We need a new AC servo motor for our range: 27 N m at 1,500 rpm, 67 N m peak, on 380 V drives that give 10 A continuous and 25 A peak. Our dealers sell to builders and repairers of machine tools, who bolt it on where an old motor came off. So it has to fit what's there: a 180 mm square flange, 114.3 h7 pilot, four M12 bolts on a 200 circle put in from the motor's side, and a 35 h6 shaft standing out 65 mm with a 10 x 8 x 50 key and an M8 thread in its end. It must take the YD28 cable sets that dealers stock, one 4-way for power and one 15-way for feedback. The drives expect four pole pairs, and 2,500 lines with index and commutation signals, all differential. With the 5 V supply and the shield, that uses every feedback pin.

The bay on most machines is 200 wide, 300 deep behind the flange and 160 high above the shaft's axis, with an open top where the plugs go in. Keep it under 30 kg so two people can lift it in. Belts pull 1,470 N sideways at the middle of the key, with up to 490 N along the shaft either way; I want 15,000 hours from the bearings at rated speed. It lives in dust and coolant spray, so IP65, from -20 to +40 C. Dealers must be able to change a dead encoder without pulling the rotor.

Plan on 3,000 a year. Dealers will pay about 400 euros, so parts and labour should stay near 260. We're a motor builder with our own winding, machining and assembly. Tooling is bought in and must earn itself back within three years, and assembly is two people at a bench, not a line.

**Design reasoning**

## What the torque and the belt ask for

The drive fixes the current, so the motor must give at least 2.7 N m per ampere. The belt pulls 1,470 N at 35 mm in front of the flange. With bearing centres 20 and 195 mm behind it, the front bearing carries 1,470 x 230 / 175 = 1,930 N and the rear one 460 N. The front bearing therefore gets the larger size and also takes the end load.

Mass rules out iron for the body. Aluminium housing, shields and cover weigh about 5.5 kg; in iron they would add some 9 kg to a 25.5 kg motor and break the 30 kg limit.

## Filling the frame without a fan

A stator 165 mm across fits inside a 180 mm body. With a 102 mm bore and a 100 mm stack, rated torque needs a gap shear of 27 / (2π x 0.051² x 0.1) = 16.5 kPa, which is moderate for a closed motor that sheds heat through its skin and flange.

| Choice | Taken | Alternative | Why it loses |
| --- | --- | --- | --- |
| Cooling | 100 mm stack, grooved body | 70 mm stack with fan | 23.6 kPa, a fan in coolant spray, and a supply that the two plugs can't carry |
| Winding | 12 teeth, one coil each | 36 slots, overlapping coils | would fit the 300 mm, but costs hand insertion and more copper in the heads |
| Housing | extruded | cast along its length | 1° of draft over 179 mm adds 3.1 mm to each flank of a 2.8 mm rib |
| Encoder | stub in the shaft, sprung body | fixed body with a coupling | another part, extra length and a softer drive to the disc |

The cost target decides the winding and the housing.

## Coils and magnets

Each tooth carries 41 turns of two 1.06 mm wires, and four coils in series make a phase of 164 turns. Current density is 10 / 1.76 = 5.7 A/mm². Assuming an effective gap field of 0.95 T, with the loss from staggering the magnets taken off, torque at 10 A is 1.5 x 14.1 x 0.866 x 164 x 2 x 0.95 x 0.051 x 0.1 = 29 N m. The same flux gives about 265 V between lines at 1,500 rpm, which leaves the drive room below 380 V.

Every slot holds two phases, so a 1 mm separator stands between its coils and runs on past the winding heads.

Eight loaf-shaped magnets in each of two rows sit on flats of the rotor core. Twelve teeth and eight poles cog every 15°, so the rows are staggered by half of that, 7.5°. The poles lie 3.75° off the core's key tab. Turning the rear packet over gives the stagger with one sheet shape.

That rotor sheet is 98 mm across and comes out of the stator's 102 mm bore. One die and one strip make both.

## A hot steel stack in an aluminium shell

The stack is 0.18 mm larger than its bore. Aluminium outgrows steel by about 0.0019 mm per kelvin over 165 mm, so the nominal fit lets go near 115 °C, about where I expect the winding to run, and the loosest, at 0.08 mm, near 62 °C. A tighter fit would only move that point.

The front 25 mm of the stack therefore sits in a 165.3 mm bore, which leaves a 0.06 mm film of epoxy. At an assumed 3 MPa when hot, less the weld notches, the bond holds about 12,200 mm² x 3 MPa x 0.0826 m = 3,000 N m against 67.

## Bearings and a 0.6 mm gap

A sealed 6208 locates the shaft. Inward thrust passes through a snap ring, the bearing and a keeper plate with four M5 screws; outward pull goes from the shaft's collar to a shoulder in the shield. A sealed 6206 floats at the rear against a wave washer. An O-ring in its seat resists creep.

The worst case for the 6208 is outward pull plus 210 N of preload. The equivalent load is about 2.4 kN; with a 29.5 kN rating, (29.5 / 2.4)³ million turns is about 21,000 hours at 1,500 rpm.

The rotor runs 0.6 mm clear. Fits can put it 0.18 mm off centre, and sheets, magnets, bond and band can take 0.22 mm more. That leaves 0.2 mm, so both shields centre on turned spigots.

## Encoder and plugs

The encoder's stub enters the shaft's end, and a lug in a slot sets its tracks to the magnets. A leaf spring holds the body against turning and follows the shaft axially. Its arc slots allow 10° each way for final setting.

The power socket stands on a 24.5 mm riser, which houses the solder cups, the lead bends and the earth lug. For the three phase leads the housing then needs only a 13 mm outlet. The feedback socket sits on the encoder cover. Its harness makes one turn round the encoder, so the cover comes off while still plugged in.

## Pieces and how they are made

| Piece | Material | Process and what it asks |
| --- | --- | --- |
| Housing, riser | 6063-T6 | extruded; constant section, then machined |
| Front and rear shields | A356 | gravity die-cast; draft, 1.5 mm stock on fits |
| Encoder cover | A380 | pressure die-cast; 3.5 mm wall, fins along the pull |
| Shaft | C45 | turned, milled, seal track hardened, seats ground |
| Stator and rotor sheets | M400-50A, 0.5 mm | stamped in one die, stacked and welded |
| End insulators | PBT-GF30 V0 | moulded; flat back at the parting |
| Liners, wedges, separators | PPSU film and sheet | die-cut; liners folded |
| Balance rings | 6061-T6 | turned |
| Bearing keeper | S355 | laser-cut, zinc plated |
| Gaskets | NBR | die-cut |
| Labels | PET | die-cut |

Bearings, seals, magnets, encoder, sockets, screws, nut and key are bought.

## Assembly beside live magnets

1. Wind and varnish the stator. Shrink the heated housing over it with the epoxy wet.
2. Screw the front bearing and keeper into their shield on the bench, away from the magnets.
3. Press rings and packets on the shaft and tighten the nut; bond and band the magnets; balance.
4. Press on both bearings, the front one in its shield, and fit the snap ring. Guide the rotor into the stator and screw down the front shield.
5. Fit the riser and power socket while the rear is open, so the leads' slack can be laced down.
6. Fit the rear shield, shaft seal, encoder and cover.

To change an encoder, a dealer removes four M4 cover screws, one M4 centre screw and two M3 mount screws. The new one must be set electrically with the rotor held by direct current.

## Check against the brief

| Target | Verdict |
| --- | --- |
| 27 N m at 10 A | to be tested; 29 estimated |
| 67 N m at 25 A | to be tested; 73 before saturation, whose loss must be calculated before release |
| Flange, cables, encoder signals | met: 114.3 h7 pilot, 13.5 holes on 200; YD28 with 4 and 15 pins; 2,500 lines, four pole pairs |
| Shaft | open; it stands out 65, of which 59 is 35 h6, up to a shoulder 6 in front of the flange. The buyer must say whether old pulleys clear its 40 mm |
| M12 bolts from the motor's side | met with washers 20 across, 1.5 mm clear of the body; ordinary 24 mm washers foul it |
| 300 deep, 200 wide, 160 above axis | met: 262, 180.2 over the label, 141 with caps |
| 30 kg | met: 25.5 |
| 15,000 h bearings | to be tested; rating life is about 21,000, but the life of the warm grease is unproven |
| IP65 | to be tested; lip seal, O-rings and gaskets at the openings |
| -20 to +40 °C | missed at -20 until the rear bearing's seat is opened; the rest to be tested |
| Encoder change | met: seven screws, all reached from behind; the rotor stays in its bearings |
| 260 euros, tooling earned back in three years | not costed; served by tooth coils, the shared die and the extrusions; needs quotes |
| Two people at a bench | not shown; needs step times for 3,000 a year |

Weak spots still open:

- **Cold rear bearing.** Its seat closes by about 0.024 mm on the ring at -20 °C. An average pair still slides, but the tightest would grip by 0.009. The seat must grow from 62.015 to at least 62.025 mm, which isn't in the model yet.
- **No winding sensor.** No feedback pin is free, so overload protection rests with the drive. I have to ask the buyer whether its trip can be set for this winding.
- **Heat path.** The continuous rating relies on the machine's frame drawing heat through the flange. The winding's temperature at 10 A and +40 °C has to be worked out.

design.py (build123d, millimetres) builds the pieces and their assembly, and ends with product, the parts list, where each made piece names the folder of its shop programs. Its other words: bodies: what moves as one, the first standing still; joins: how the copies of a body hold; joints: a tree, each at 0 in the pose drawn; cables: drawn only; order: each copy with the way it comes from, and how far; show: about six seconds of the product at work; stands: false if it is held, hung or bolted down; mounted: what a wall, door or bench holds; part_of: the larger machine; in_place: wound, tied or threaded where it sits; yearly: how many are made in a year; spec: the ratings, loads, sizes and flows of such a product; drives: what moves each axis; tolerances: datums, sizes and fits that matter, by piece. Part 1 of 2:

FILE: design.py
"""Permanent-magnet AC servo motor, 180 frame: 27 N m at 1,500 rpm, 380 V, 8 poles, 12 slots, 2,500-line encoder.

Round pieces are built about their own z, which becomes the motor's axis; their y is up.
Names that end in _X are distances along that axis from the flange face.
"""
import math

from build123d import *


# ---------------------------------------------------------------- frame
FRAME = 180
AXIS_Z = FRAME / 2
BODY_L = 262
FLANGE_T, FLANGE_CORNER_D, FLANGE_CORNER_R = 18, 233, 8
PILOT_D, PILOT_H = 114.3, 3.2  # 180-frame flange: pilot 114.3 h7
MOUNT_PCD, MOUNT_HOLE_D = 200, 13.5  # 180-frame flange: four M12 bolts
POCKET_R, POCKET_WEB, POCKET_DEPTH, POCKET_CORNER_R = (35.5, 44.5), 11, 3.5, 2
TIE_PCD, TIE_ANGLES = 186, (30, 60)
TIE_D, TIE_HOLE_D, TIE_SINK_D, TIE_SINK_H = 8, 9, 14, 9
TIE_L, TIE_THREAD_L, TIE_MOUTH_D = 25, 22, 8.6
DOWEL_D, DOWEL_L, DOWEL_OUT, DOWEL_HOLE_D, DOWEL_MOUTH_D, DOWEL_R, DOWEL_ANGLE = 4, 10, 4, 4.3, 4.6, 88.5, 74  # ISO 2338 m6, clocks each shield
LEAD_IN = 0.5
STOCK, DIE_STOCK = 1.5, 0.6  # left for machining on gravity and on pressure die castings
DRAFT, CORE_DRAFT = 1, 2  # outside and inside

# ---------------------------------------------------------------- housing
HOUSING_X, HOUSING_L = FLANGE_T, 179
LOBE_W, LOBE_R, RECESS_D, RECESS_R = 118, 2.2, 177, 4  # the recesses take M12 bolts on ISO 7092 washers
GROOVE_W, GROOVE_FIRST, GROOVE_PITCH, RIB_R, GROOVE_R = 3.8, 12.5, 6.6, 0.6, 1
GROOVE_DEPTHS = (3, 4, 5.5, 7.5, 2.5, 2.5, 2.5)
TOP_GROOVES = 4  # the outer ones only: the wide band carries the riser
RECESS_GROOVES, RECESS_GROOVE_DEPTH = (77, 83.5), 2.5
EXTRUDED_BORE = 163
REGISTER_D, REGISTER_L, REGISTER_LEAD, SPIGOT_L, SPIGOT_PLAY = 166, 12.5, 2, 12, 0.04
RING_CORD, RING_GROOVE_W, RING_GROOVE_DEPTH = 2, 3, 1.5

# ---------------------------------------------------------------- shields
REAR_X, REAR_T, REAR_EDGE_R = HOUSING_X + HOUSING_L, 14, 1.5
SHIELD_WALL, SHIELD_ROOM_D, SHIELD_RIB_T, SHIELD_RIBS, REAR_RIB_H, CAST_R = 6.5, 157, 5, 8, 3.5, 2
FRONT_BEARING, FRONT_BEARING_X = (40, 80, 18), 11  # ISO 15, 6208: bore, outside, width
REAR_BEARING, REAR_BEARING_X = (30, 62, 16), 187  # ISO 15, 6206
HUB_WALL, FLOAT_PLAY = 6, 0.015
CREEP_GROOVE_W, CREEP_GROOVE_DEPTH = 2.5, 1.65  # for the O-ring that keeps the floating bearing from creeping
SEAL, SEAL_X = (40, 58, 8), -1.5  # lip seal TC: shaft, outside, width
SEAL_STOP_D, BEARING_RELIEF_D, BEARING_RELIEF_L = 54, 72, 2
KEEPER_X = FRONT_BEARING_X + FRONT_BEARING[2]
KEEPER_D, KEEPER_T, KEEPER_PCD, KEEPER_NIP, KEEPER_PLAY = 128, 4, 112, 0.25, 0.5
KEEPER_SCREW_D, KEEPER_SCREW_L, KEEPER_HOLE_D, KEEPER_BOSS_D, KEEPER_THREAD_L = 5, 14, 5.5, 11, 12
WAVE_GAP, WAVE_T, WAVE_D, WAVE_PRESS, WAVES = 2.5, 0.6, (52, 61), 0.15, 4
REAR_PASSAGE_D = 30

# ---------------------------------------------------------------- encoder cover
COVER_X = REAR_X + REAR_T
COVER_L = BODY_L - COVER_X
COVER_D, COVER_WALL, COVER_EDGE_R = 103, 3.5, 3
FIN_D, FIN_T, FIN_R, FIN_PITCH, FINS_A_SIDE, FIN_L, FIN_RAKE = 118, 3.6, 0.8, 8, 9, 45, 15
FIN_DEPTH = 15  # with its root in the wall
TOWER_W, TOWER_L, TOWER_TOP = 41, 45.5, 86.5
TOWER_WALL, TOWER_RIB, TOWER_HOLE_D, TOWER_THREAD_L = 5, 8, 25, 5
COVER_FOOT_D, COVER_FOOT_T, COVER_BOSS_D = 121, 6.5, 11
COVER_PCD, COVER_SCREW_D, COVER_SCREW_L, COVER_HOLE_D, COVER_THREAD_L = 114, 4, 14, 4.5, 9
COVER_REGISTER_D, COVER_REGISTER_L, COVER_SPIGOT_L, ENCODER_SEAT_D = 98, 4, 3.5, 88
COVER_RING_D, COVER_CORD, COVER_GROOVE_W, COVER_GROOVE_DEPTH = 104, 1.8, 2.5, 1.35

# ---------------------------------------------------------------- sockets, YD28 square flange
POWER_X, FEEDBACK_X = 170, 234
RISER_W, RISER_H, RISER_R = 40, 24.5, 3
WELL_D = 29
SOCKET_W, SOCKET_T, SOCKET_R, SOCKET_PITCH, SOCKET_HOLE_D = 37.5, 5.5, 3, 30, 3.4
SOCKET_FOOT_W, SOCKET_FOOT_T = 39, 2.5
SHELL_D, SHELL_H = 30, 24.5
MOUTH_D, MOUTH_DEPTH, INSERT_D, INSERT_H = 26, 14, 24, 3
CONTACT_BELOW, CONTACT_ABOVE, CONTACT_COLLAR, POWER_PIN_D, SIGNAL_PIN_D = 6.5, 20.5, 0.5, 3, 1.5
POWER_PIN_PITCH, SIGNAL_PIN_RINGS = 8.5, ((4.2, 5), (9, 10))
GASKET_D, GASKET_T, GASKET_SEAT_D, GASKET_SET = 35, 2, 35.6, 1.6  # squeezed a fifth in its recess as the metal faces meet
SOCKET_SCREW_D, SOCKET_THREAD_L, RISER_SCREW_L, TOWER_SCREW_L = 3, 5.5, 35, 10
WASHER, EARTH_WASHER = (3.2, 6, 0.4), (4.3, 8, 0.5)  # DIN 6798 A: bore, outside, thickness
CAP_D, CAP_LID_D, CAP_LID_T, CAP_SKIRT_H, CAP_ANGLE = 37, 39, 2, 14.5, -72
CAP_STRAP_W, CAP_STRAP_R, CAP_RING_D, CAP_TAB_R, CAP_TAB_D = 7, 22, 32.5, 15.5, 14
CAP_BORE = 29.2  # stretched over the shell
OUTLET_D, OUTLET_X, GROMMET_BORE = 13, 176, 10
EARTH_X, EARTH_Y, EARTH_SCREW_D, EARTH_SCREW_L = 161.5, 2.5, 4, 8
LUG_T, LUG_REACH, LUG_BARREL, LUG_ANGLE = 0.8, 10, (4.4, 5), 40
RATING_LABEL, RATING_LABEL_X, WARNING_LABEL, WARNING_LABEL_X, LABEL_T = (30, 40), 60, (51, 19), 111.5, 0.2

# ---------------------------------------------------------------- stator
STACK_X, STACK_L, LAMINATION_T = 55, 100, 0.5
LAMINATIONS = round(STACK_L / LAMINATION_T)
STATOR_D, STATOR_BORE, SHRINK = 165, 102, 0.18
SLOTS, TOOTH_W, SLOT_MOUTH, TIP_R, YOKE_R = 12, 15, 4, 54, 72.5
HALF_SLOT = 180 / SLOTS
NOTCHES, NOTCH_D, NOTCH_R = 6, 5, 83  # for the stack's welds
BOND_D, BOND_L = 165.3, 25  # round the front of the stack the bore leaves room for a film of epoxy
LINER_T, LINER_R, LINER_OVER, WEDGE_T, WEDGE_W = 0.3, 0.5, 2.5, 1, 12
INSULATOR_D, INSULATOR_T, INSULATOR_H, INSULATOR_WALL, CHEEK_W = 160, 4, 15, 2.2, 30
INSULATOR_EDGE_R, INSULATOR_ROOT_R = 1.5, 0.6
COIL_R, COIL_GAP = (54, YOKE_R - LINER_T), 2
SEPARATOR_W, SEPARATOR_T, SEPARATOR_NOSE = 19.3, 1, 3
FIRST_TOOTH = 210

# ---------------------------------------------------------------- rotor
SHAFT_OUT, SHAFT_D, SHAFT_CHAMFER = 65, 35, 1.5  # shaft end 35 h6
SHOULDER_X = -6  # a hub that seats on the shoulder turns clear of the pilot
END_THREAD_D, END_THREAD_L = 8, 19  # M8
CENTRE_D = (9.5, 11.5)  # the 60 degree centres at the two ends
KEY, KEY_X, KEY_SEAT_DEPTH, KEY_SEAT_R, KEY_ANGLE = (50, 10, 8), -35, 5, 0.5, 30  # DIN 6885 A
KEY_SEAT_W = 9.97  # the middle of 10 P9
SNAP_GROOVE_D, SNAP_GROOVE_W, SNAP_T = 37.5, 1.85, 1.75  # DIN 471 for a 40 shaft
COLLAR_D, SEAT_D, NECK_D, TAIL_D, SHOULDER_R = 52, 46, 38, 24, 0.8
PRESS = 0.04
BALANCE_D, BALANCE_T = 98, 8
NUT, NUT_PITCH, NUT_FACE_D, NUT_SLOT = (45, 65, 10), 1.5, 56, (6, 2.5)  # DIN 981, KM9: thread, outside, width
RELIEF_D, RELIEF_W, NUT_THREAD_L, NUT_DRAW = 42.7, 3, 12, 1  # the seat ends short of the nut, which can then draw a short stack tight
SEAT_X, NUT_X = STACK_X - BALANCE_T, STACK_X + STACK_L + BALANCE_T
SEAT_END, THREAD_END = NUT_X - NUT_DRAW, NUT_X + NUT_THREAD_L
TAB_W, TAB_DEPTH, TAB_PLAY = 6, 3, 0.1
POLES, STAGGER, CORE_D, FLAT_R, LIGHTENING_D, LIGHTENING_PCD = 8, 7.5, 98, 45, 8, 68
MAGNET_W, MAGNET_T, MAGNET_EDGE, MAGNET_L, MAGNET_PLAY = 32, 5, 1.6, 49.6, 0.2
PACKET_NOTCHES, PACKET_NOTCH_D, PACKET_NOTCH_R = 4, 3, 49.3  # for the packets' welds
BOND_LINE, BAND_T = 0.1, 0.3

# ---------------------------------------------------------------- encoder
ENCODER_D, ENCODER_LIFT, ENCODER_BASE_H, ENCODER_H = 48, 4, 14, 34
ENCODER_BOSS_D, ENCODER_BOSS_H = 28, 1  # carries the spring mount
STUB_D, STUB_L, STUB_BORE_L, HUB_D, HUB_L = 10, 7, 8, 12, 29
ENCODER_SCREW_D, ENCODER_SCREW_L, ENCODER_THREAD_L = 4, 45, 19
DISC_D, DISC_Z, BOARD_Z, BOARD_T = 38, 16, 20, 1.6
LUG_SLOT_W, LUG_SLOT_FLOOR, HUB_LUG_L, HUB_LUG_PLAY, HUB_FOOT_D = 5, 7.5, 2, 0.1, 20
MOUNT_T, WING_PCD, WING_SCREW_L, WING_THREAD_L = 0.2, 70, 6, 7
WING_W, WING_FOOT_W, WING_SLOT_W, PHASING = 14, 9, 3.3, 10  # the body can be set 10 degrees each way, 40 electrical
PLUG, PLUG_Y, PLUG_PITCH = (18, 10, 5), 22, 2

BASE = (Align.CENTER, Align.CENTER, Align.MIN)
TOP = (Align.CENTER, Align.CENTER, Align.MAX)
OUTWARD = (Align.MIN, Align.CENTER)


def sin(degrees):
    return math.sin(math.radians(degrees))


def cos(degrees):
    return math.cos(math.radians(degrees))


def tan(degrees):
    return math.tan(math.radians(degrees))


def polar(radius, degrees):
    return radius * cos(degrees), radius * sin(degrees)


def diagonals(pcd):
    return [polar(pcd / 2, 45 + 90 * k) for k in range(4)]


TIE_POINTS = [polar(TIE_PCD / 2, 90 * k + a) for k in range(4) for a in TIE_ANGLES]
DOWEL_POINT = polar(DOWEL_R, DOWEL_ANGLE)
SOCKET_POINTS = [(i * SOCKET_PITCH / 2, j * SOCKET_PITCH / 2) for i, j in ((1, 1), (-1, 1), (-1, -1), (1, -1))]
WING_POINTS = [(WING_PCD / 2, 0), (-WING_PCD / 2, 0)]
POWER_PINS = [(i * POWER_PIN_PITCH / 2, j * POWER_PIN_PITCH / 2) for i, j in ((-1, 1), (1, 1), (1, -1), (-1, -1))]
SIGNAL_PINS = [polar(r, 360 * k / n) for r, n in SIGNAL_PIN_RINGS for k in range(n)]
SPIGOT_D = REGISTER_D - SPIGOT_PLAY
RING_BORE, RING_X = REGISTER_D - 2 * RING_GROOVE_DEPTH, REGISTER_LEAD + RING_GROOVE_W / 2
DOWEL_IN, DOWEL_HOLE_L = DOWEL_L - DOWEL_OUT, DOWEL_OUT + 1
COVER_SPIGOT_D = COVER_REGISTER_D - SPIGOT_PLAY
FRONT_HUB_END = KEEPER_X - KEEPER_NIP
REAR_SEAT_D, CREEP_RING_X = REAR_BEARING[1] + FLOAT_PLAY, REAR_BEARING_X + REAR_BEARING[2] / 2
REAR_SEAT_FLOOR = REAR_BEARING_X + REAR_BEARING[2] + WAVE_GAP - REAR_X
BOND_END, STATOR_SEAT_END = STACK_X + BOND_L - HOUSING_X, STACK_X + STACK_L - HOUSING_X


def half_section(points):
    """A sketch for revolving about z, from corners (radius, z) or (radius, z, fillet)."""
    with BuildSketch(Plane.XZ) as section:
        Polygon(*[p[:2] for p in points], align=None)
        for r, z, size in (p for p in points if len(p) == 3):
            fillet(section.vertices().sort_by_distance((r, z, 0))[0], size)
    return section.sketch


def flange_outline():
    with BuildSketch() as outline:
        Rectangle(FRAME, FRAME)
        Circle(FLANGE_CORNER_D / 2, mode=Mode.INTERSECT)
        fillet(outline.vertices(), FLANGE_CORNER_R)
    return outline.sketch


def body_outline(inset=0):
    """Four lobes on a round wall; the recesses between them clear the mounting bolts."""
    frame, lobe, recess = (size - 2 * inset for size in (FRAME, LOBE_W, RECESS_D))
    with BuildSketch() as outline:
        RectangleRounded(frame, lobe, LOBE_R)
        RectangleRounded(lobe, frame, LOBE_R)
        with PolarLocations(0, 4, 45):
            with Locations((recess / 2, 0)):
                Rectangle(20, 30, align=(Align.MAX, Align.CENTER))
        fillet([v for v in outline.vertices() if abs(abs(v.X) + abs(v.Y) - recess * cos(45)) < 0.01], RECESS_R + inset)
    return outline.sketch


def housing_section():
    """The extruded profile: ribs and bore. The lobes are solid where the screws go."""
    grooves = []
    for side in (0, 90, 180, 270):
        for hand in (1, -1):
            for k, depth in enumerate(GROOVE_DEPTHS):
                if side != 90 or k >= len(GROOVE_DEPTHS) - TOP_GROOVES:
                    grooves.append(Rot(0, 0, side) * Pos(FRAME / 2 - depth, hand * (GROOVE_FIRST + k * GROOVE_PITCH)))
            for height in RECESS_GROOVES:
                grooves.append(Rot(0, 0, side) * Pos(height, hand * (LOBE_W / 2 - RECESS_GROOVE_DEPTH)) * Rot(0, 0, hand * 90))
    with BuildSketch() as section:
        add(body_outline())
        plain = {(round(v.X, 2), round(v.Y, 2)) for v in section.vertices()}
        with Locations(*grooves):
            RectangleRounded(9, GROOVE_W, GROOVE_R, align=OUTWARD, mode=Mode.SUBTRACT)
        on_skin = lambda v: any(abs(abs(c) - s) < 1e-4 for c in (v.X, v.Y) for s in (FRAME / 2, LOBE_W / 2))
        fillet([v for v in section.vertices() if on_skin(v) and (round(v.X, 2), round(v.Y, 2)) not in plain], RIB_R)
        Circle(EXTRUDED_BORE / 2, mode=Mode.SUBTRACT)
    return section.sketch


def tap_drill(d):
    return {3: 2.5, 4: 3.3, 5: 4.2, 8: 6.8}[d]


def thread_pitch(d):
    return {3: 0.5, 4: 0.7, 5: 0.8, 8: 1.25}[d]


def drill_depth(d, length):
    """The full diameter of a tap drill runs two pitches past the thread."""
    return length + 2 * thread_pitch(d)


def blind_thread(d, length):
    """The room of a blind tapped hole, from z = 0 down, with the 140 degree point of its drill."""
    r, deep = tap_drill(d) / 2, drill_depth(d, length)
    with BuildPart() as hole:
        revolve(half_section([(0, 0), (d / 2, 0), (d / 2, -length), (r, -length), (r, -deep), (0, -deep - r * tan(20))]), Axis.Z)
    return hole.part


def front_bore():
    """(radius, z) corners from the housing's front face: lead-in, register, the stack's bond, and its seat with the shoulder."""
    register, bond, seat = REGISTER_D / 2, BOND_D / 2, STATOR_D / 2
    return [(register + 1, 0), (register, REGISTER_LEAD), (register, REGISTER_L), (bond, REGISTER_L + 1), (bond, BOND_END), (seat, BOND_END + 1), (seat, STATOR_SEAT_END)]


def make_housing():
    top, register = Plane((0, FRAME / 2, -HOUSING_X), x_dir=(0, 0, 1), z_dir=(0, 1, 0)), REGISTER_D / 2
    with BuildPart() as housing:
        extrude(housing_section(), HOUSING_L)
        revolve(half_section([(0, 0), *front_bore(), (0, STATOR_SEAT_END)]), Axis.Z, mode=Mode.SUBTRACT)
        revolve(half_section([(0, HOUSING_L), (register + 1, HOUSING_L), (register, HOUSING_L - REGISTER_LEAD),
                              (register, HOUSING_L - REGISTER_L), (0, HOUSING_L - REGISTER_L)]), Axis.Z, mode=Mode.SUBTRACT)
        for end, turn in ((0, Rot(180, 0, 0)), (HOUSING_L, Rot(0, 0, 0))):
            with Locations(*[Pos(*p, end) * turn for p in TIE_POINTS]):
                add(blind_thread(TIE_D, TIE_THREAD_L), mode=Mode.SUBTRACT)
                Cone(0, TIE_MOUTH_D / 2, TIE_MOUTH_D / 2, align=TOP, mode=Mode.SUBTRACT)
            with Locations(Pos(*DOWEL_POINT, end) * turn):
                Cylinder(DOWEL_D / 2, DOWEL_IN + 0.5, align=TOP, mode=Mode.SUBTRACT)
                Cylinder(DOWEL_D / 2 - 0.1, DOWEL_IN + 1, align=TOP, mode=Mode.SUBTRACT)
                Cone(0, DOWEL_MOUTH_D / 2, DOWEL_MOUTH_D / 2, align=TOP, mode=Mode.SUBTRACT)
        with Locations(top):
            with Locations((OUTLET_X, 0)):
                Cylinder(OUTLET_D / 2, 15, align=TOP, mode=Mode.SUBTRACT)
            with Locations((EARTH_X, EARTH_Y)):
                Cylinder(EARTH_SCREW_D / 2, 15, align=TOP, mode=Mode.SUBTRACT)
            with Locations((POWER_X, 0)), Locations(*SOCKET_POINTS):
                add(blind_thread(SOCKET_SCREW_D, SOCKET_THREAD_L), mode=Mode.SUBTRACT)
    return housing.part


def shield_rooms(hub_d, boss_pcd, boss_d):
    """The rooms between a shield's hub, ribs, screw bosses and rim."""
    with BuildSketch() as rooms:
        Circle(SHIELD_ROOM_D / 2)
        Circle(hub_d / 2, mode=Mode.SUBTRACT)
        with PolarLocations(0, SHIELD_RIBS):
            Rectangle(SHIELD_ROOM_D, SHIELD_RIB_T, align=OUTWARD, mode=Mode.SUBTRACT)
        with Locations(*diagonals(boss_pcd)):
            Circle(boss_d / 2, mode=Mode.SUBTRACT)
        with Locations(*diagonals(hub_d + 2)):
            if boss_pcd - boss_d - hub_d < 20:  # bosses close to the hub merge with it
                Circle(boss_d / 2 + 1.5, mode=Mode.SUBTRACT)
        fillet(rooms.vertices(), 3)
    return rooms.sketch


def cored_rooms(sketch, depth, radius=CAST_R, draft=CORE_DRAFT):
    """What the die's cores leave: drafted rooms from z = 0 to depth (signed), rounded at the floor."""
    with BuildPart() as rooms:
        extrude(sketch, depth, taper=draft)
        fillet(rooms.faces().filter_by(Plane.XY).group_by(Axis.Z)[0 if depth < 0 else -1].edges(), radius)
    return rooms.part


def ring_spigot(d, root, length):
    """(radius, z) corners up a spigot from its root: the O-ring's groove, the land that centres the shield, and a lead-in at the tip. length is signed."""
    way, r = math.copysign(1, length), d / 2
    near, far = root + way * (RING_X - RING_GROOVE_W / 2), root + way * (RING_X + RING_GROOVE_W / 2)
    return [(r, root), (r, near), (r - RING_GROOVE_DEPTH, near), (r - RING_GROOVE_DEPTH, far), (r, far),
            (r, root + length - way * LEAD_IN), (r - LEAD_IN, root + length)]


def front_shield_casting():
    """As it leaves the gravity die, which parts at the edge of the flange face. A web in the seal's seat carries the hub's riser, and is bored out."""
    back, tip, floor = FLANGE_T + STOCK, FLANGE_T + SPIGOT_L, FRONT_BEARING_X + STOCK
    pilot, spigot, seat = PILOT_D / 2 + STOCK, SPIGOT_D / 2 + STOCK, FRONT_BEARING[1] / 2 - STOCK
    with BuildPart() as casting:
        with BuildSketch(Plane.XY.offset(-STOCK)):
            add(flange_outline())
        extrude(amount=back + STOCK, taper=1.2 * DRAFT)
        revolve(half_section([(0, -PILOT_H), (pilot - 0.3, -PILOT_H), (pilot + 1.5, -STOCK, CAST_R), (spigot + 3, -STOCK), (spigot + 3, back), (spigot, back, CAST_R),
                              (spigot - 0.4, tip), (0, tip)]), Axis.Z)
        revolve(half_section([(0, floor), (seat - 0.4, floor, CAST_R), (seat + 0.3, tip), (0, tip)]), Axis.Z, mode=Mode.SUBTRACT)
        with Locations((0, 0, tip)):
            add(cored_rooms(shield_rooms(FRONT_BEARING[1] + 2 * HUB_WALL, KEEPER_PCD, KEEPER_BOSS_D), SHIELD_WALL - tip), mode=Mode.SUBTRACT)
        with BuildSketch(Plane.XY.offset(-PILOT_H)) as pockets:
            Circle(POCKET_R[1])
            Circle(POCKET_R[0], mode=Mode.SUBTRACT)
            with PolarLocations(0, 3, 30):
                Rectangle(PILOT_D, POCKET_WEB, align=OUTWARD, mode=Mode.SUBTRACT)
            fillet(pockets.vertices(), POCKET_CORNER_R)
        add(Pos(0, 0, -PILOT_H) * cored_rooms(pockets.sketch_local, POCKET_DEPTH, 1.5), mode=Mode.SUBTRACT)
    return casting.part


def front_seats():
    """(radius, z) corners from the tips of the ribs inward: the keeper's pilot, the hub's end, the bearing's seat and its relief."""
    keeper, seat, relief, tip = (KEEPER_D + KEEPER_PLAY) / 2, FRONT_BEARING[1] / 2, BEARING_RELIEF_D / 2, FLANGE_T + SPIGOT_L
    floor = FRONT_BEARING_X - BEARING_RELIEF_L
    return [(keeper + 0.3, tip), (keeper, tip - 0.3), (keeper, FRONT_HUB_END), (seat + LEAD_IN, FRONT_HUB_END), (seat, FRONT_HUB_END - LEAD_IN),
            (seat, FRONT_BEARING_X), (relief, FRONT_BEARING_X), (relief, floor), (SEAL_STOP_D / 2, floor)]


def make_front_shield():
    pilot, seal, stop, seal_end = PILOT_D / 2, SEAL[1] / 2, SEAL_STOP_D / 2, SEAL_X + SEAL[2]
    tip, clear = FLANGE_T + SPIGOT_L, FLANGE_CORNER_D / 2 + 1
    with BuildPart() as shield:
        add(front_shield_casting())
        # flange face and pilot
        revolve(half_section([(pilot - LEAD_IN, -PILOT_H), (pilot, LEAD_IN - PILOT_H), (pilot, 0), (clear, 0), (clear, -PILOT_H)]), Axis.Z, mode=Mode.SUBTRACT)
        # joint face and spigot
        revolve(half_section([(clear, FLANGE_T), *ring_spigot(SPIGOT_D, FLANGE_T, SPIGOT_L), (clear, tip)]), Axis.Z, mode=Mode.SUBTRACT)
        # seats of keeper, bearing and seal
        revolve(half_section([(0, tip), *front_seats(), (stop, seal_end), (seal, seal_end), (seal, 1 - PILOT_H), (seal + LEAD_IN, -PILOT_H), (0, -PILOT_H)]),
                Axis.Z, mode=Mode.SUBTRACT)
        with Locations(Plane.XY.reverse()):
            with Locations(*diagonals(MOUNT_PCD)):
                Hole(MOUNT_HOLE_D / 2, FLANGE_T)
            with Locations(*TIE_POINTS):
                CounterBoreHole(TIE_HOLE_D / 2, TIE_SINK_D / 2, TIE_SINK_H, FLANGE_T)
        with Locations((*DOWEL_POINT, FLANGE_T)):
            Cylinder(DOWEL_HOLE_D / 2, DOWEL_HOLE_L, align=TOP, mode=Mode.SUBTRACT)
        with Locations((0, 0, FRONT_HUB_END)), Locations(*diagonals(KEEPER_PCD)):
            add(blind_thread(KEEPER_SCREW_D, KEEPER_THREAD_L), mode=Mode.SUBTRACT)
    return shield.part


def rear_shield_casting():
    """As it leaves the gravity die, which parts at the edge of the joint face. The stock on the rear face stops short of the rounded edge."""
    spigot, seat, passage, ring = SPIGOT_D / 2 + STOCK, REAR_SEAT_D / 2 - STOCK, REAR_PASSAGE_D / 2 - STOCK, COVER_SPIGOT_D / 2 + STOCK
    hub_end, hub, back, tip = REAR_BEARING_X - REAR_X, REAR_BEARING[1] / 2 + HUB_WALL, REAR_T + STOCK, REAR_T + COVER_SPIGOT_L
    inside, room = ENCODER_SEAT_D / 2 - STOCK, SHIELD_ROOM_D / 2
    with BuildPart() as casting:
        with BuildSketch(Plane.XY.offset(-STOCK)):
            add(body_outline())
        extrude(amount=back, taper=1.2 * DRAFT)
        fillet(casting.faces().sort_by(Axis.Z)[-1].edges(), REAR_EDGE_R)
        with BuildSketch(Plane.XY.offset(REAR_T)):
            add(body_outline(REAR_EDGE_R + 0.5))
        extrude(amount=STOCK, taper=10 * DRAFT)
        revolve(half_section([(0, hub_end), (hub + 2, hub_end), (hub + 12, -REAR_RIB_H, CAST_R), (room - 8, -REAR_RIB_H, CAST_R), (room - 1, -SPIGOT_L),
                              (spigot - 0.4, -SPIGOT_L), (spigot, -STOCK, CAST_R), (spigot + 3, -STOCK), (ring + 4, back),
                              (ring + 1.5, back, CAST_R), (ring - 0.3, tip), (0, tip)]), Axis.Z)
        revolve(half_section([(0, hub_end), (seat + 0.3, hub_end), (seat - 0.4, REAR_SEAT_FLOOR - STOCK, CAST_R), (passage + 0.2, REAR_SEAT_FLOOR - STOCK),
                              (passage - 0.3, back), (inside - 0.3, back, CAST_R / 2), (inside, tip), (0, tip)]), Axis.Z, mode=Mode.SUBTRACT)
        with Locations((0, 0, -SPIGOT_L)):
            add(cored_rooms(shield_rooms(2 * hub, COVER_PCD, COVER_BOSS_D), REAR_T - SHIELD_WALL + SPIGOT_L), mode=Mode.SUBTRACT)
    return casting.part


def make_rear_shield():
    seat, passage, hub_end, clear = REAR_SEAT_D / 2, REAR_PASSAGE_D / 2, REAR_BEARING_X - REAR_X, FLANGE_CORNER_D / 2
    ring, tip = COVER_SPIGOT_D / 2, REAR_T + COVER_SPIGOT_L
    with BuildPart() as shield:
        add(rear_shield_casting())
        # joint face and spigot
        revolve(half_section([(clear, 0), *ring_spigot(SPIGOT_D, 0, -SPIGOT_L), (clear, -SPIGOT_L)]), Axis.Z, mode=Mode.SUBTRACT)
        # the rear face and the cover's spigot
        revolve(half_section([(clear, REAR_T), (ring, REAR_T), (ring, tip - LEAD_IN), (ring - LEAD_IN, tip), (clear, tip)]), Axis.Z, mode=Mode.SUBTRACT)
        # bearing seat, shaft passage and the encoder's seat
        revolve(half_section([(0, hub_end), (seat + LEAD_IN, hub_end), (seat, hub_end + LEAD_IN), (seat, REAR_SEAT_FLOOR), (passage, REAR_SEAT_FLOOR),
                              (passage, REAR_T), (ENCODER_SEAT_D / 2, REAR_T), (ENCODER_SEAT_D / 2, tip), (0, tip)]), Axis.Z, mode=Mode.SUBTRACT)
        with Locations((0, 0, CREEP_RING_X - REAR_X)):
            Cylinder(seat + CREEP_GROOVE_DEPTH, CREEP_GROOVE_W, mode=Mode.SUBTRACT)
        with Locations(DOWEL_POINT):
            Cylinder(DOWEL_HOLE_D / 2, DOWEL_HOLE_L, align=BASE, mode=Mode.SUBTRACT)
        with Locations((0, 0, REAR_T)):
            with Locations(*TIE_POINTS):
                CounterBoreHole(TIE_HOLE_D / 2, TIE_SINK_D / 2, TIE_SINK_H, REAR_T)
            with Locations(*diagonals(COVER_PCD)):
                add(blind_thread(COVER_SCREW_D, COVER_THREAD_L), mode=Mode.SUBTRACT)
            with Locations(*WING_POINTS):
                add(blind_thread(SOCKET_SCREW_D, WING_THREAD_L), mode=Mode.SUBTRACT)
    return shield.part


TOWER_FACE = Plane((0, TOWER_TOP, FEEDBACK_X - COVER_X), x_dir=(0, 0, 1), z_dir=(0, 1, 0))
HANGING = (Align.CENTER, Align.MAX)


def cover_room():
    """The inside of the cover, as the die's core forms it: a round room, and the tower's, with two ribs in its roof for the socket's screws."""
    register, inner, deep = COVER_REGISTER_D / 2 - DIE_STOCK, COVER_D / 2 - COVER_WALL, COVER_L - COVER_WALL
    with BuildPart() as room:
        revolve(half_section([(0, -DIE_STOCK), (register + 0.2, -DIE_STOCK), (inner, COVER_REGISTER_L),
                              (inner - (deep - COVER_REGISTER_L) * tan(1.5 * DRAFT), deep, CAST_R), (0, deep)]), Axis.Z)
        with BuildSketch(Plane.XY.offset(-DIE_STOCK)) as tower:
            with Locations((0, TOWER_TOP - TOWER_WALL)):
                Rectangle(TOWER_W - 2 * TOWER_RIB, 2 * TOWER_RIB, align=HANGING)
            with Locations((0, TOWER_TOP - TOWER_RIB)):
                Rectangle(TOWER_W - 2 * TOWER_WALL, TOWER_TOP / 2, align=HANGING)
            fillet(tower.vertices(), 1.4)
        extrude(amount=TOWER_L - COVER_WALL + DIE_STOCK, taper=1.5 * DRAFT)
    return room.part


def cover_ring_path():
    """The middle of the O-ring's groove, round the cover's room and the tower's."""
    with BuildSketch() as path:
        Circle(COVER_RING_D / 2)
        with Locations((0, TOWER_TOP - TOWER_WALL / 2)):
            Rectangle(TOWER_W - TOWER_WALL, TOWER_TOP / 2, align=HANGING)
        fillet([v for v in path.vertices() if v.Y > 1], 5)
    return path.sketch


def encoder_cover_casting():
    """As it leaves the pressure die, which parts at the edge of the foot."""
    # the fins of each side stand parallel, with their tips on one circle; the tower takes the place of the middle ones on top
    offsets = [FIN_PITCH * (k - FINS_A_SIDE // 2) for k in range(FINS_A_SIDE)]
    fins = [Rot(0, 0, side) * Pos(math.sqrt((FIN_D / 2) ** 2 - y ** 2), y) for side in (0, 90, 180, 270) for y in offsets if side != 90 or abs(y) > TOWER_W / 2]
    with BuildPart() as fin:
        with BuildSketch(Plane.XY.offset(COVER_FOOT_T - 1)):
            with Locations((-FIN_DEPTH / 2, 0)):
                SlotOverall(FIN_DEPTH, FIN_T)
        extrude(amount=COVER_L - COVER_FOOT_T, taper=DRAFT)
        split(bisect_by=Plane((0, 0, FIN_L), z_dir=(sin(FIN_RAKE), 0, cos(FIN_RAKE))), keep=Keep.BOTTOM)
        fillet(fin.faces().sort_by(Axis.Z)[-1].edges(), FIN_R)
    with BuildPart() as casting:
        with BuildSketch():
            Circle(COVER_D / 2)
        extrude(amount=COVER_L, taper=DRAFT)
        fillet(casting.faces().sort_by(Axis.Z)[-1].edges(), COVER_EDGE_R)
        with BuildSketch(Plane.XY.offset(-DIE_STOCK)):
            Circle(COVER_FOOT_D / 2)
            with Locations(*diagonals(COVER_PCD)):
                Circle(COVER_BOSS_D / 2)
        extrude(amount=COVER_FOOT_T + DIE_STOCK, taper=CORE_DRAFT)
        with BuildSketch(Plane.XY.offset(-DIE_STOCK)):
            with Locations((0, TOWER_TOP + 2 * DIE_STOCK)):
                Rectangle(TOWER_W, TOWER_TOP / 2 + 4, align=HANGING)
            with Locations((0, FIN_D / 2 - FIN_PITCH)):  # fills the slit between the tower and the nearest fins
                Rectangle(6 * FIN_PITCH, FIN_PITCH, align=HANGING)
        extrude(amount=TOWER_L + DIE_STOCK, taper=DRAFT)
        with Locations(*fins):
            add(fin.part)
        fillet([e for e in casting.edges(Select.NEW) if e.center().Z > COVER_FOOT_T + 0.5 and math.hypot(e.center().X, e.center().Y) < COVER_D / 2], FIN_R)
        add(cover_room(), mode=Mode.SUBTRACT)
    return casting.part


def make_encoder_cover():
    register, clear = COVER_REGISTER_D / 2, TOWER_TOP + 10
    with BuildPart() as cover:
        add(encoder_cover_casting())
        # foot and register
        revolve(half_section([(0, -1), (clear, -1), (clear, 0), (register + LEAD_IN, 0), (register, LEAD_IN), (register, COVER_REGISTER_L), (0, COVER_REGISTER_L)]),
                Axis.Z, mode=Mode.SUBTRACT)
        with BuildSketch():
            offset(cover_ring_path(), COVER_GROOVE_W / 2)
            add(offset(cover_ring_path(), -COVER_GROOVE_W / 2, mode=Mode.PRIVATE), mode=Mode.SUBTRACT)
        extrude(amount=COVER_GROOVE_DEPTH, mode=Mode.SUBTRACT)
        with Locations(*diagonals(COVER_PCD)):
            Cylinder(COVER_HOLE_D / 2, COVER_FOOT_T, align=BASE, mode=Mode.SUBTRACT)
        with Locations(TOWER_FACE):
            Box(2 * TOWER_L, 2 * TOWER_W, 5, align=BASE, mode=Mode.SUBTRACT)
            Cylinder(TOWER_HOLE_D / 2, TOWER_RIB + 3, align=TOP, mode=Mode.SUBTRACT)
            Cylinder(GASKET_SEAT_D / 2, GASKET_SET, align=TOP, mode=Mode.SUBTRACT)
            with Locations(*SOCKET_POINTS):
                add(blind_thread(SOCKET_SCREW_D, TOWER_THREAD_L), mode=Mode.SUBTRACT)
    return cover.part


def riser_section():
    """The extruded profile."""
    with BuildSketch() as section:
        RectangleRounded(RISER_W, RISER_W, RISER_R)
        Circle(WELL_D / 2, mode=Mode.SUBTRACT)
    return section.sketch


def make_riser():
    """Its bare foot seats on a bare patch of the housing, which earths it."""
    with BuildPart() as riser:
        extrude(riser_section(), RISER_H)
        with Locations((0, 0, 0), (0, 0, RISER_H - GASKET_SET)):
            Cylinder(GASKET_SEAT_D / 2, GASKET_SET, align=BASE, mode=Mode.SUBTRACT)
        with Locations((0, 0, RISER_H)), Locations(*SOCKET_POINTS):
            Hole(SOCKET_HOLE_D / 2, RISER_H)
    return riser.part


def make_gasket():
    with BuildPart() as gasket:
        with BuildSketch():
            Circle(GASKET_D / 2)
            Circle(WELL_D / 2, mode=Mode.SUBTRACT)
        extrude(amount=GASKET_T)
    return gasket.part


def make_bearing_keeper():
    with BuildPart() as keeper:
        with BuildSketch():
            Circle(KEEPER_D / 2)
            Circle(BEARING_RELIEF_D / 2, mode=Mode.SUBTRACT)
            with Locations(*diagonals(KEEPER_PCD)):
                Circle(KEEPER_HOLE_D / 2, mode=Mode.SUBTRACT)
        extrude(amount=KEEPER_T)
    return keeper.part


def label(size):
    with BuildPart() as film:
        with BuildSketch():
            RectangleRounded(*size, 1)
        extrude(amount=LABEL_T)
    return film.part


def make_rating_label():
    return label(RATING_LABEL)


def make_warning_label():
    return label(WARNING_LABEL)


# ---------------------------------------------------------------- stator
def beside_tooth(along, across):
    """A point given along and across the tooth below a slot, in the frame of that slot (which lies on +x)."""
    return along * cos(HALF_SLOT) + across * sin(HALF_SLOT), -along * sin(HALF_SLOT) + across * cos(HALF_SLOT)


def slot_corners():
    """Half a slot, from its mouth to the middle of its floor."""
    flank_start = (TIP_R - TOOTH_W / 2 * sin(HALF_SLOT)) / cos(HALF_SLOT)
    return [(STATOR_BORE / 2 - 2, -SLOT_MOUTH / 2), (TIP_R, -SLOT_MOUTH / 2), beside_tooth(flank_start, TOOTH_W / 2),
            beside_tooth(YOKE_R, TOOTH_W / 2), (YOKE_R / cos(HALF_SLOT), 0)]


def slot_outline():
    half = slot_corners()
    with BuildSketch() as slot:
        Polygon(*half, *[(x, -y) for x, y in half[-2::-1]], align=None)
        fillet([v for v in slot.vertices() if abs(v.Y) > SLOT_MOUTH or v.X > YOKE_R], LINER_R)
    return slot.sketch


def stator_outline():
    with BuildSketch() as outline:
        Circle((STATOR_D + SHRINK) / 2)
        Circle(STATOR_BORE / 2, mode=Mode.SUBTRACT)
        with PolarLocations(0, SLOTS, HALF_SLOT):
            add(slot_outline(), mode=Mode.SUBTRACT)
        with PolarLocations(NOTCH_R, NOTCHES):
            Circle(NOTCH_D / 2, mode=Mode.SUBTRACT)
    return outline.sketch


def make_stator_lamination():
    with BuildPart() as lamination:
        extrude(stator_outline(), LAMINATION_T)
    return lamination.part


def make_end_insulator():
    """Lies on the stack at z = 0: a saddle on each tooth, with a cheek at each end to hold the coil."""
    inner = STATOR_BORE / 2 + 0.5
    with BuildPart() as tooth:
        with BuildSketch(Plane.YZ.offset(inner + 1)) as saddle:
            Rectangle(TOOTH_W, INSULATOR_T, align=(Align.CENTER, Align.MIN))
            fillet(saddle.vertices().group_by(Axis.Y)[-1], INSULATOR_EDGE_R)
        extrude(amount=YOKE_R - inner)
        with BuildSketch():
            Circle(inner + INSULATOR_WALL)
            Circle(inner, mode=Mode.SUBTRACT)
            Rectangle(YOKE_R, TOOTH_W + 7, align=OUTWARD, mode=Mode.INTERSECT)
            with Locations((YOKE_R + 0.1, 0)):
                Rectangle(INSULATOR_WALL, CHEEK_W, align=OUTWARD)
        extrude(amount=INSULATOR_H, taper=DRAFT)
        fillet([e for e in tooth.edges(Select.NEW) if e.center().X < COIL_R[0] and e.center().Z > 0], INSULATOR_ROOT_R)
    with BuildPart() as insulator:
        with BuildSketch():
            Circle(INSULATOR_D / 2)
            RegularPolygon(YOKE_R, SLOTS, major_radius=False, rotation=HALF_SLOT, mode=Mode.SUBTRACT)
        extrude(amount=INSULATOR_T)
        with PolarLocations(0, SLOTS):
            add(tooth.part)
        roots = insulator.edges().filter_by_position(Axis.Z, INSULATOR_T - 0.01, INSULATOR_T + 0.01).filter_by(GeomType.LINE)
        fillet([e for e in roots if math.hypot(e.center().X, e.center().Y) > YOKE_R + INSULATOR_WALL - 0.1], INSULATOR_ROOT_R)
    return insulator.part


def liner_corners(inset=0):
    """The outside of a slot liner, or a line inset from it, from the end of one lip to the end of the other."""
    tip, flank, floor = TIP_R + inset, TOOTH_W / 2 + inset, YOKE_R - inset
    half = [(tip, -SLOT_MOUTH / 2), beside_tooth((tip - flank * sin(HALF_SLOT)) / cos(HALF_SLOT), flank), beside_tooth(floor, flank)]
    return [*half, (floor / cos(HALF_SLOT), 0), *[(x, -y) for x, y in half[::-1]]]


def make_slot_liner():
    """Lines one slot; its lips lie behind the tooth tips, where the wedge laps over them."""
    outside, inside = liner_corners(), liner_corners(LINER_T)
    with BuildPart() as liner:
        with BuildSketch(Plane.XY.offset(-LINER_OVER)):
            with BuildLine():
                FilletPolyline(*outside, radius=LINER_R + LINER_T)
                FilletPolyline(*inside, radius=LINER_R)
                Line(outside[0], inside[0])
                Line(outside[-1], inside[-1])
            make_face()
        extrude(amount=STACK_L + 2 * LINER_OVER)
    return liner.part


def make_slot_wedge():
    with BuildPart() as wedge:
        Box(STACK_L + 2 * LINER_OVER, WEDGE_W, WEDGE_T, align=BASE)
    return wedge.part


def separator_corners():
    half, nose = STACK_L / 2 + INSULATOR_H, SEPARATOR_NOSE
    side = [(half - nose, 0), (half, nose), (half, SEPARATOR_W - nose), (half - nose, SEPARATOR_W)]
    return side + [(-x, y) for x, y in side[::-1]]


def make_phase_separator():
    """Stands between the two coils of a slot, from the wedge to the liner's floor, and runs on past the winding heads."""
    with BuildPart() as separator:
        with BuildSketch():
            Polygon(*separator_corners(), align=None)
        extrude(amount=SEPARATOR_T)
    return separator.part


def coil_build(radius):
    """How thick the turns lie on the tooth at this distance from the axis."""
    return radius * tan(HALF_SLOT) - COIL_GAP / 2 / cos(HALF_SLOT) - TOOTH_W / 2 - LINER_T


def make_coil():
    """The turns on one tooth (which lies on +x), about the middle of the stack."""
    window = (TOOTH_W + 2 * LINER_T, STACK_L + 2 * INSULATOR_T)
    with BuildPart() as coil:
        with BuildSketch(Plane.YZ.offset(COIL_R[1])):
            build = coil_build(COIL_R[1])
            RectangleRounded(window[0] + 2 * build, window[1] + 2 * build, INSULATOR_EDGE_R + build)
        extrude(amount=COIL_R[0] - COIL_R[1], taper=HALF_SLOT)
        with BuildSketch(Plane.YZ):
            RectangleRounded(*window, INSULATOR_EDGE_R)
        extrude(amount=YOKE_R, mode=Mode.SUBTRACT)
        chamfer([e for face in coil.faces().filter_by(Plane.YZ) for e in face.inner_wires()[0].edges()], LINER_R)
        fillet(coil.faces().sort_by(Axis.X)[-1].outer_wire().edges(), 1.5)
        with Locations(Rot(0, 0, HALF_SLOT), Rot(0, 0, -HALF_SLOT)), Locations((TIP_R, 0)):  # where the wedges press the turns back
            Box(2 * (LINER_T + WEDGE_T), WEDGE_W + 3, 2 * STACK_L, mode=Mode.SUBTRACT)
    return coil.part


# ---------------------------------------------------------------- rotor
def shaft_steps():
    """(diameter, from, to) along the axis, from the drive end."""
    return [(SHAFT_D, -SHAFT_OUT, SHOULDER_X), (FRONT_BEARING[0], SHOULDER_X, KEEPER_X), (COLLAR_D, KEEPER_X, SEAT_X), (SEAT_D + PRESS, SEAT_X, SEAT_END),
            (NUT[0], SEAT_END, THREAD_END), (NECK_D, THREAD_END, REAR_BEARING_X), (REAR_BEARING[0], REAR_BEARING_X, REAR_BEARING_X + REAR_BEARING[2]),
            (TAIL_D, REAR_BEARING_X + REAR_BEARING[2], COVER_X)]


def shaft_chamfer(d):
    return {SHAFT_D: SHAFT_CHAMFER, FRONT_BEARING[0]: LEAD_IN, SEAT_D + PRESS: LEAD_IN}.get(d, 1)


def shaft_profile(steps):
    """(radius, z) corners of the shaft, with a chamfer at each outside edge."""
    corners = []
    for k, (d, start, end) in enumerate(steps):
        r, size = d / 2, shaft_chamfer(d)
        corners += [(r - size, start), (r, start + size)] if k == 0 or steps[k - 1][0] < d else [(r, start)]
        corners += [(r, end - size), (r - size, end)] if k == len(steps) - 1 or steps[k + 1][0] < d else [(r, end)]
    return corners


def keyway(length, width, depth):
    """The room of a keyway along z; its floor, rounded at the edge, lies on x = 0."""
    with BuildPart() as room:
        with BuildSketch(Plane.YZ):
            SlotOverall(length, width, rotation=90)
        extrude(amount=depth + 1)
        fillet(room.faces().sort_by(Axis.X)[0].edges(), KEY_SEAT_R)
    return room.part


def make_shaft():
    """z = 0 at the flange face; the keyways of the key, the rotor's tabs and the encoder's lug all lie on +x."""
    steps = shaft_steps()
    roots = [(min(a[0], b[0]) / 2, a[2]) for a, b in zip(steps, steps[1:]) if a[2] != SEAT_END]
    with BuildPart() as shaft:
        with BuildSketch(Plane.XZ) as section:
            Polygon((0, -SHAFT_OUT), *shaft_profile(steps), (0, COVER_X), align=None)
            fillet([v for v in section.vertices() if any(math.dist((v.X, v.Y), root) < 0.01 for root in roots)], SHOULDER_R)
            with Locations((SNAP_GROOVE_D / 2, FRONT_BEARING_X)):
                Rectangle(5, SNAP_GROOVE_W, align=(Align.MIN, Align.MAX), mode=Mode.SUBTRACT)
            with Locations((RELIEF_D / 2, SEAT_END)):
                Rectangle(5, RELIEF_W, align=Align.MIN, mode=Mode.SUBTRACT)
        revolve(axis=Axis.Z)
        with Locations((SHAFT_D / 2 - KEY_SEAT_DEPTH, 0, KEY_X)):
            add(keyway(KEY[0], KEY_SEAT_W, KEY_SEAT_DEPTH), mode=Mode.SUBTRACT)
        with Locations((SEAT_D / 2 - TAB_DEPTH, 0, (STACK_X + THREAD_END + 1) / 2)):
            add(keyway(THREAD_END + 1 - STACK_X + TAB_W, TAB_W, TAB_DEPTH), mode=Mode.SUBTRACT)
        with Locations((LUG_SLOT_FLOOR, 0, COVER_X)):
            add(keyway(2 * HUB_LUG_L + LUG_SLOT_W, LUG_SLOT_W, TAIL_D / 2 - LUG_SLOT_FLOOR), mode=Mode.SUBTRACT)
        with Locations(Plane.XY.offset(-SHAFT_OUT).reverse()):
            add(blind_thread(END_THREAD_D, END_THREAD_L), mode=Mode.SUBTRACT)
            Cone(0, CENTRE_D[0] / 2, CENTRE_D[0] / 2 / tan(30), align=TOP, mode=Mode.SUBTRACT)
        with Locations((0, 0, COVER_X)):
            add(blind_thread(ENCODER_SCREW_D, ENCODER_THREAD_L), mode=Mode.SUBTRACT)
            Cylinder(STUB_D / 2, STUB_BORE_L, align=TOP, mode=Mode.SUBTRACT)
            Cone(0, CENTRE_D[1] / 2, CENTRE_D[1] / 2 / tan(30), align=TOP, mode=Mode.SUBTRACT)
    return shaft.part


def rotor_bore():
    with BuildSketch() as bore:
        Circle(SEAT_D / 2)
        with Locations((SEAT_D / 2 - TAB_DEPTH + 0.4, 0)):
            RectangleRounded(8, TAB_W - TAB_PLAY, 0.5, align=OUTWARD, mode=Mode.SUBTRACT)
    return bore.sketch


def rotor_rim():
    """Eight flats between low ribs, four of them notched for a weld. The poles lie half the stagger off the tab, so a packet that is turned over is staggered."""
    with BuildSketch() as rim:
        Circle(CORE_D / 2)
        with PolarLocations(FLAT_R, POLES, STAGGER / 2):
            Rectangle(2 * MAGNET_T, MAGNET_W + MAGNET_PLAY, align=OUTWARD, mode=Mode.SUBTRACT)
        with PolarLocations(PACKET_NOTCH_R, PACKET_NOTCHES, STAGGER / 2 + 180 / POLES):
            Circle(PACKET_NOTCH_D / 2, mode=Mode.SUBTRACT)
    return rim.sketch


LIGHTENING_POINTS = [polar(LIGHTENING_PCD / 2, STAGGER / 2 + 360 * k / POLES) for k in range(POLES)]


def make_rotor_lamination():
    with BuildPart() as lamination:
        with BuildSketch():
            add(rotor_rim())
            add(rotor_bore(), mode=Mode.SUBTRACT)
            with Locations(*LIGHTENING_POINTS):
                Circle(LIGHTENING_D / 2, mode=Mode.SUBTRACT)
        extrude(amount=LAMINATION_T)
    return lamination.part


def make_magnet():
    """A loaf on its bond line over the flat at +x, thin at its edges for a sinusoidal field."""
    base = FLAT_R + BOND_LINE
    low, high = (base + MAGNET_EDGE, -MAGNET_W / 2), (base + MAGNET_EDGE, MAGNET_W / 2)
    with BuildPart() as magnet:
        with BuildSketch():
            with BuildLine():
                Polyline(high, (base, high[1]), (base, low[1]), low)
                ThreePointArc(low, (base + MAGNET_T, 0), high)
            make_face()
        extrude(amount=MAGNET_L / 2, both=True)
    return magnet.part


def make_magnet_band():
    """Glass tape, wound under tension and cured: it lies on the back of each magnet of a row, and spans the gaps between them."""
    rise = MAGNET_T - MAGNET_EDGE
    back = ((MAGNET_W / 2) ** 2 + rise ** 2) / (2 * rise)
    with BuildSketch() as centres:
        RegularPolygon(FLAT_R + BOND_LINE + MAGNET_T - back, POLES)
    with BuildPart() as band:
        with BuildSketch():
            offset(centres.sketch, back + BAND_T)
            add(offset(centres.sketch, back, mode=Mode.PRIVATE), mode=Mode.SUBTRACT)
        extrude(amount=MAGNET_L / 2, both=True)
    return band.part

def make_balance_ring():
    """Spreads the nut's force over the packets; the rotor is balanced by drilling into its face."""
    with BuildPart() as ring:
        Cylinder(BALANCE_D / 2, BALANCE_T, align=BASE)
        Cylinder(SEAT_D / 2, BALANCE_T, align=BASE, mode=Mode.SUBTRACT)
        chamfer(ring.edges().filter_by(GeomType.CIRCLE).group_by(SortBy.RADIUS)[0], 1)
        chamfer(ring.edges().filter_by(GeomType.CIRCLE).group_by(SortBy.RADIUS)[-1], LEAD_IN)
    return ring.part


# ---------------------------------------------------------------- bought pieces
def make_key():
    with BuildPart() as key:
        with BuildSketch(Plane.YZ.offset(SHAFT_D / 2 - KEY_SEAT_DEPTH)):
            SlotOverall(KEY[0], KEY[1], rotation=90)
        extrude(amount=KEY[2])
        chamfer(key.faces().filter_by(Plane.YZ).edges(), KEY_SEAT_R + 0.1)
    return key.part


def make_rotor_nut():
    bore, outside, width = NUT[0] / 2, NUT[1] / 2, NUT[2]
    with BuildPart() as nut:
        revolve(half_section([(bore, 0), (NUT_FACE_D / 2, 0), (outside, (outside - NUT_FACE_D / 2) * tan(30)), (outside, width), (bore, width)]), Axis.Z)
        with PolarLocations(outside, 4):
            Box(2 * NUT_SLOT[1], NUT_SLOT[0], width, align=BASE, mode=Mode.SUBTRACT)
    return nut.part


def bearing_balls(size):
    """Pitch radius, ball radius, and how far the rings' lands stand from the pitch circle."""
    bore, outside, _ = size
    ball = 0.15 * (outside - bore)
    return (bore + outside) / 4, ball, 0.62 * ball


def make_inner_ring(size):
    (bore, _, width), (pitch, ball, land) = size, bearing_balls(size)
    with BuildPart() as ring:
        with BuildSketch(Plane.XZ) as section:
            with Locations((bore / 2, 0)):
                Rectangle(pitch - land - bore / 2, width, align=Align.MIN)
            chamfer(section.vertices().group_by(Axis.X)[0], 1)
            with Locations((pitch, width / 2)):
                Circle(ball + 0.03, mode=Mode.SUBTRACT)
        revolve(axis=Axis.Z)
    return ring.part


def make_outer_ring(size):
    """With its two seals; the balls are drawn as the ring that they sweep"""
    (_, outside, width), (pitch, ball, land) = size, bearing_balls(size)
    with BuildPart() as ring:
        with BuildSketch(Plane.XZ) as section:
            with Locations((pitch + land, 0)):
                Rectangle(outside / 2 - pitch - land, width, align=Align.MIN)
            chamfer(section.vertices().group_by(Axis.X)[-1], 1)
            with Locations((pitch, width / 2)):
                Circle(ball)
            with Locations((pitch - land + 0.05, 0.5), (pitch - land + 0.05, width - 1.5)):
                Rectangle(2 * land, 1, align=Align.MIN)
        revolve(axis=Axis.Z)
    return ring.part


def make_snap_ring():
    r = SNAP_GROOVE_D / 2
    with BuildPart() as ring:
        with BuildSketch():
            with Locations((0, -0.9)):
                Circle(r + 3.5)
            with Locations((-4.5, r + 2.4), (4.5, r + 2.4)):
                Circle(3.2)
                Circle(1.25, mode=Mode.SUBTRACT)
            Circle(r, mode=Mode.SUBTRACT)
            Rectangle(3, 2 * r, align=(Align.CENTER, Align.MIN), mode=Mode.SUBTRACT)
        extrude(amount=SNAP_T)
    return ring.part


def make_wave_washer():
    """Free, it stands 1.3 higher than its gap, which preloads the bearings with 180 N; it is drawn only a little higher"""
    rise = (WAVE_GAP + 2 * WAVE_PRESS - WAVE_T) / 2
    with BuildPart() as washer:
        rims = [Edge.make_spline([(*polar(d / 2, a), rise * (1 + cos(WAVES * a)) - WAVE_PRESS) for a in range(0, 360, 10)], periodic=True) for d in WAVE_D]
        add(Solid.extrude(Face.make_surface_from_curves(*rims), (0, 0, WAVE_T)))
    return washer.part


def make_lip_seal():
    """Its spring groove faces out, against the oil of the driven machine."""
    shaft, outside, width = SEAL[0] / 2, SEAL[1] / 2, SEAL[2]
    with BuildPart() as seal:
        revolve(half_section([(outside - 0.5, 0), (outside, 0.5), (outside, width - 0.5), (outside - 0.5, width), (shaft + 0.8, width), (shaft + 0.8, 4),
                              (shaft - 0.25, 2), (shaft + 0.8, 0.6), (shaft + 2.8, 0.6), (shaft + 3.2, 2.5), (shaft + 2.6, width - 2.5),
                              (outside - 2.5, width - 2.5), (outside - 2, 0)]), Axis.Z)
    return seal.part


def make_o_ring(bore):
    with BuildPart() as ring:
        Torus((bore + RING_CORD) / 2, RING_CORD / 2)
    return ring.part


def make_cover_o_ring():
    """As it lies in the cover's groove."""
    path = cover_ring_path().wire()
    with BuildPart() as ring:
        with BuildSketch(Plane(path @ 0, z_dir=path % 0)):
            Circle(COVER_CORD / 2)
        sweep(path=path)
    return ring.part


def make_cap_screw(d, length):
    """ISO 4762."""
    head, key = {4: (7, 3), 5: (8.5, 4), 8: (13, 6)}[d]
    with BuildPart() as screw:
        revolve(half_section([(0, -length), (d / 2 - 0.5, -length), (d / 2, 0.5 - length), (d / 2, 0), (head / 2, 0), (head / 2, 0.9 * d),
                              (head / 2 - 0.1 * d, d), (0, d)]), Axis.Z)
        with BuildSketch(Plane.XY.offset(d)):
            RegularPolygon(key / 2, 6, major_radius=False)
        extrude(amount=-0.55 * d, mode=Mode.SUBTRACT)
    return screw.part


def make_pan_screw(d, length):
    """ISO 7045."""
    head, high = {3: (5.6, 2.4), 4: (8, 3.1)}[d]
    with BuildPart() as screw:
        Cylinder(head / 2, high, align=BASE)
        fillet(screw.edges().sort_by(Axis.Z)[-1], high / 2)
        Cylinder(d / 2, length, align=TOP)
        with BuildSketch(Plane.XY.offset(high)):
            Rectangle(d, d / 4)
            Rectangle(d / 4, d)
        extrude(amount=-high / 2, mode=Mode.SUBTRACT)
    return screw.part


def make_dowel():
    with BuildPart() as dowel:
        Cylinder(DOWEL_D / 2, DOWEL_L, align=BASE)
        chamfer(dowel.edges().filter_by(GeomType.CIRCLE), 0.4)
    return dowel.part


def make_washer(size):
    """Serrated: its teeth lock the screw and bite through paint. Drawn as it lies, pressed flat."""
    bore, outside, thickness = size
    with BuildPart() as washer:
        with BuildSketch():
            Circle(outside / 2)
            Circle(bore / 2, mode=Mode.SUBTRACT)
            with PolarLocations(outside / 2, 9):
                Rectangle(outside / 5, 0.2, mode=Mode.SUBTRACT)
        extrude(amount=thickness)
    return washer.part


def make_socket(pins, pin_d):
    """Shell and insert; the flange's underside is z = 0. A rib in the mouth keys the plug."""
    with BuildPart() as socket:
        for width, height in ((SOCKET_W, SOCKET_T), (SOCKET_FOOT_W, SOCKET_FOOT_T)):
            with BuildSketch():
                RectangleRounded(width, width, SOCKET_R)
                with Locations(*SOCKET_POINTS):
                    Circle(SOCKET_HOLE_D / 2, mode=Mode.SUBTRACT)
            extrude(amount=height)
        Cylinder(SHELL_D / 2, SHELL_H, align=BASE)
        Cylinder(INSERT_D / 2, INSERT_H, align=TOP)
        with BuildSketch(Plane.XY.offset(SHELL_H)):
            Circle(MOUTH_D / 2)
            with Locations((MOUTH_D / 2, 0)):
                Rectangle(3, 2.5, mode=Mode.SUBTRACT)
        extrude(amount=-MOUTH_DEPTH, mode=Mode.SUBTRACT)
        with Locations(*pins):
            add(make_contact(pin_d), mode=Mode.SUBTRACT)
    return socket.part


def make_contact(pin_d):
    """A pin with a solder cup under the insert, and a collar that locks it in the insert."""
    r, wide = pin_d / 2, pin_d / 2 + CONTACT_COLLAR
    with BuildPart() as contact:
        revolve(half_section([(0, -CONTACT_BELOW), (wide, -CONTACT_BELOW), (wide, -INSERT_H), (r, -INSERT_H), (r, 0), (wide, 0), (wide, SOCKET_T), (r, SOCKET_T),
                              (r, CONTACT_ABOVE - r), (r / 2, CONTACT_ABOVE), (0, CONTACT_ABOVE)]), Axis.Z)
    return contact.part
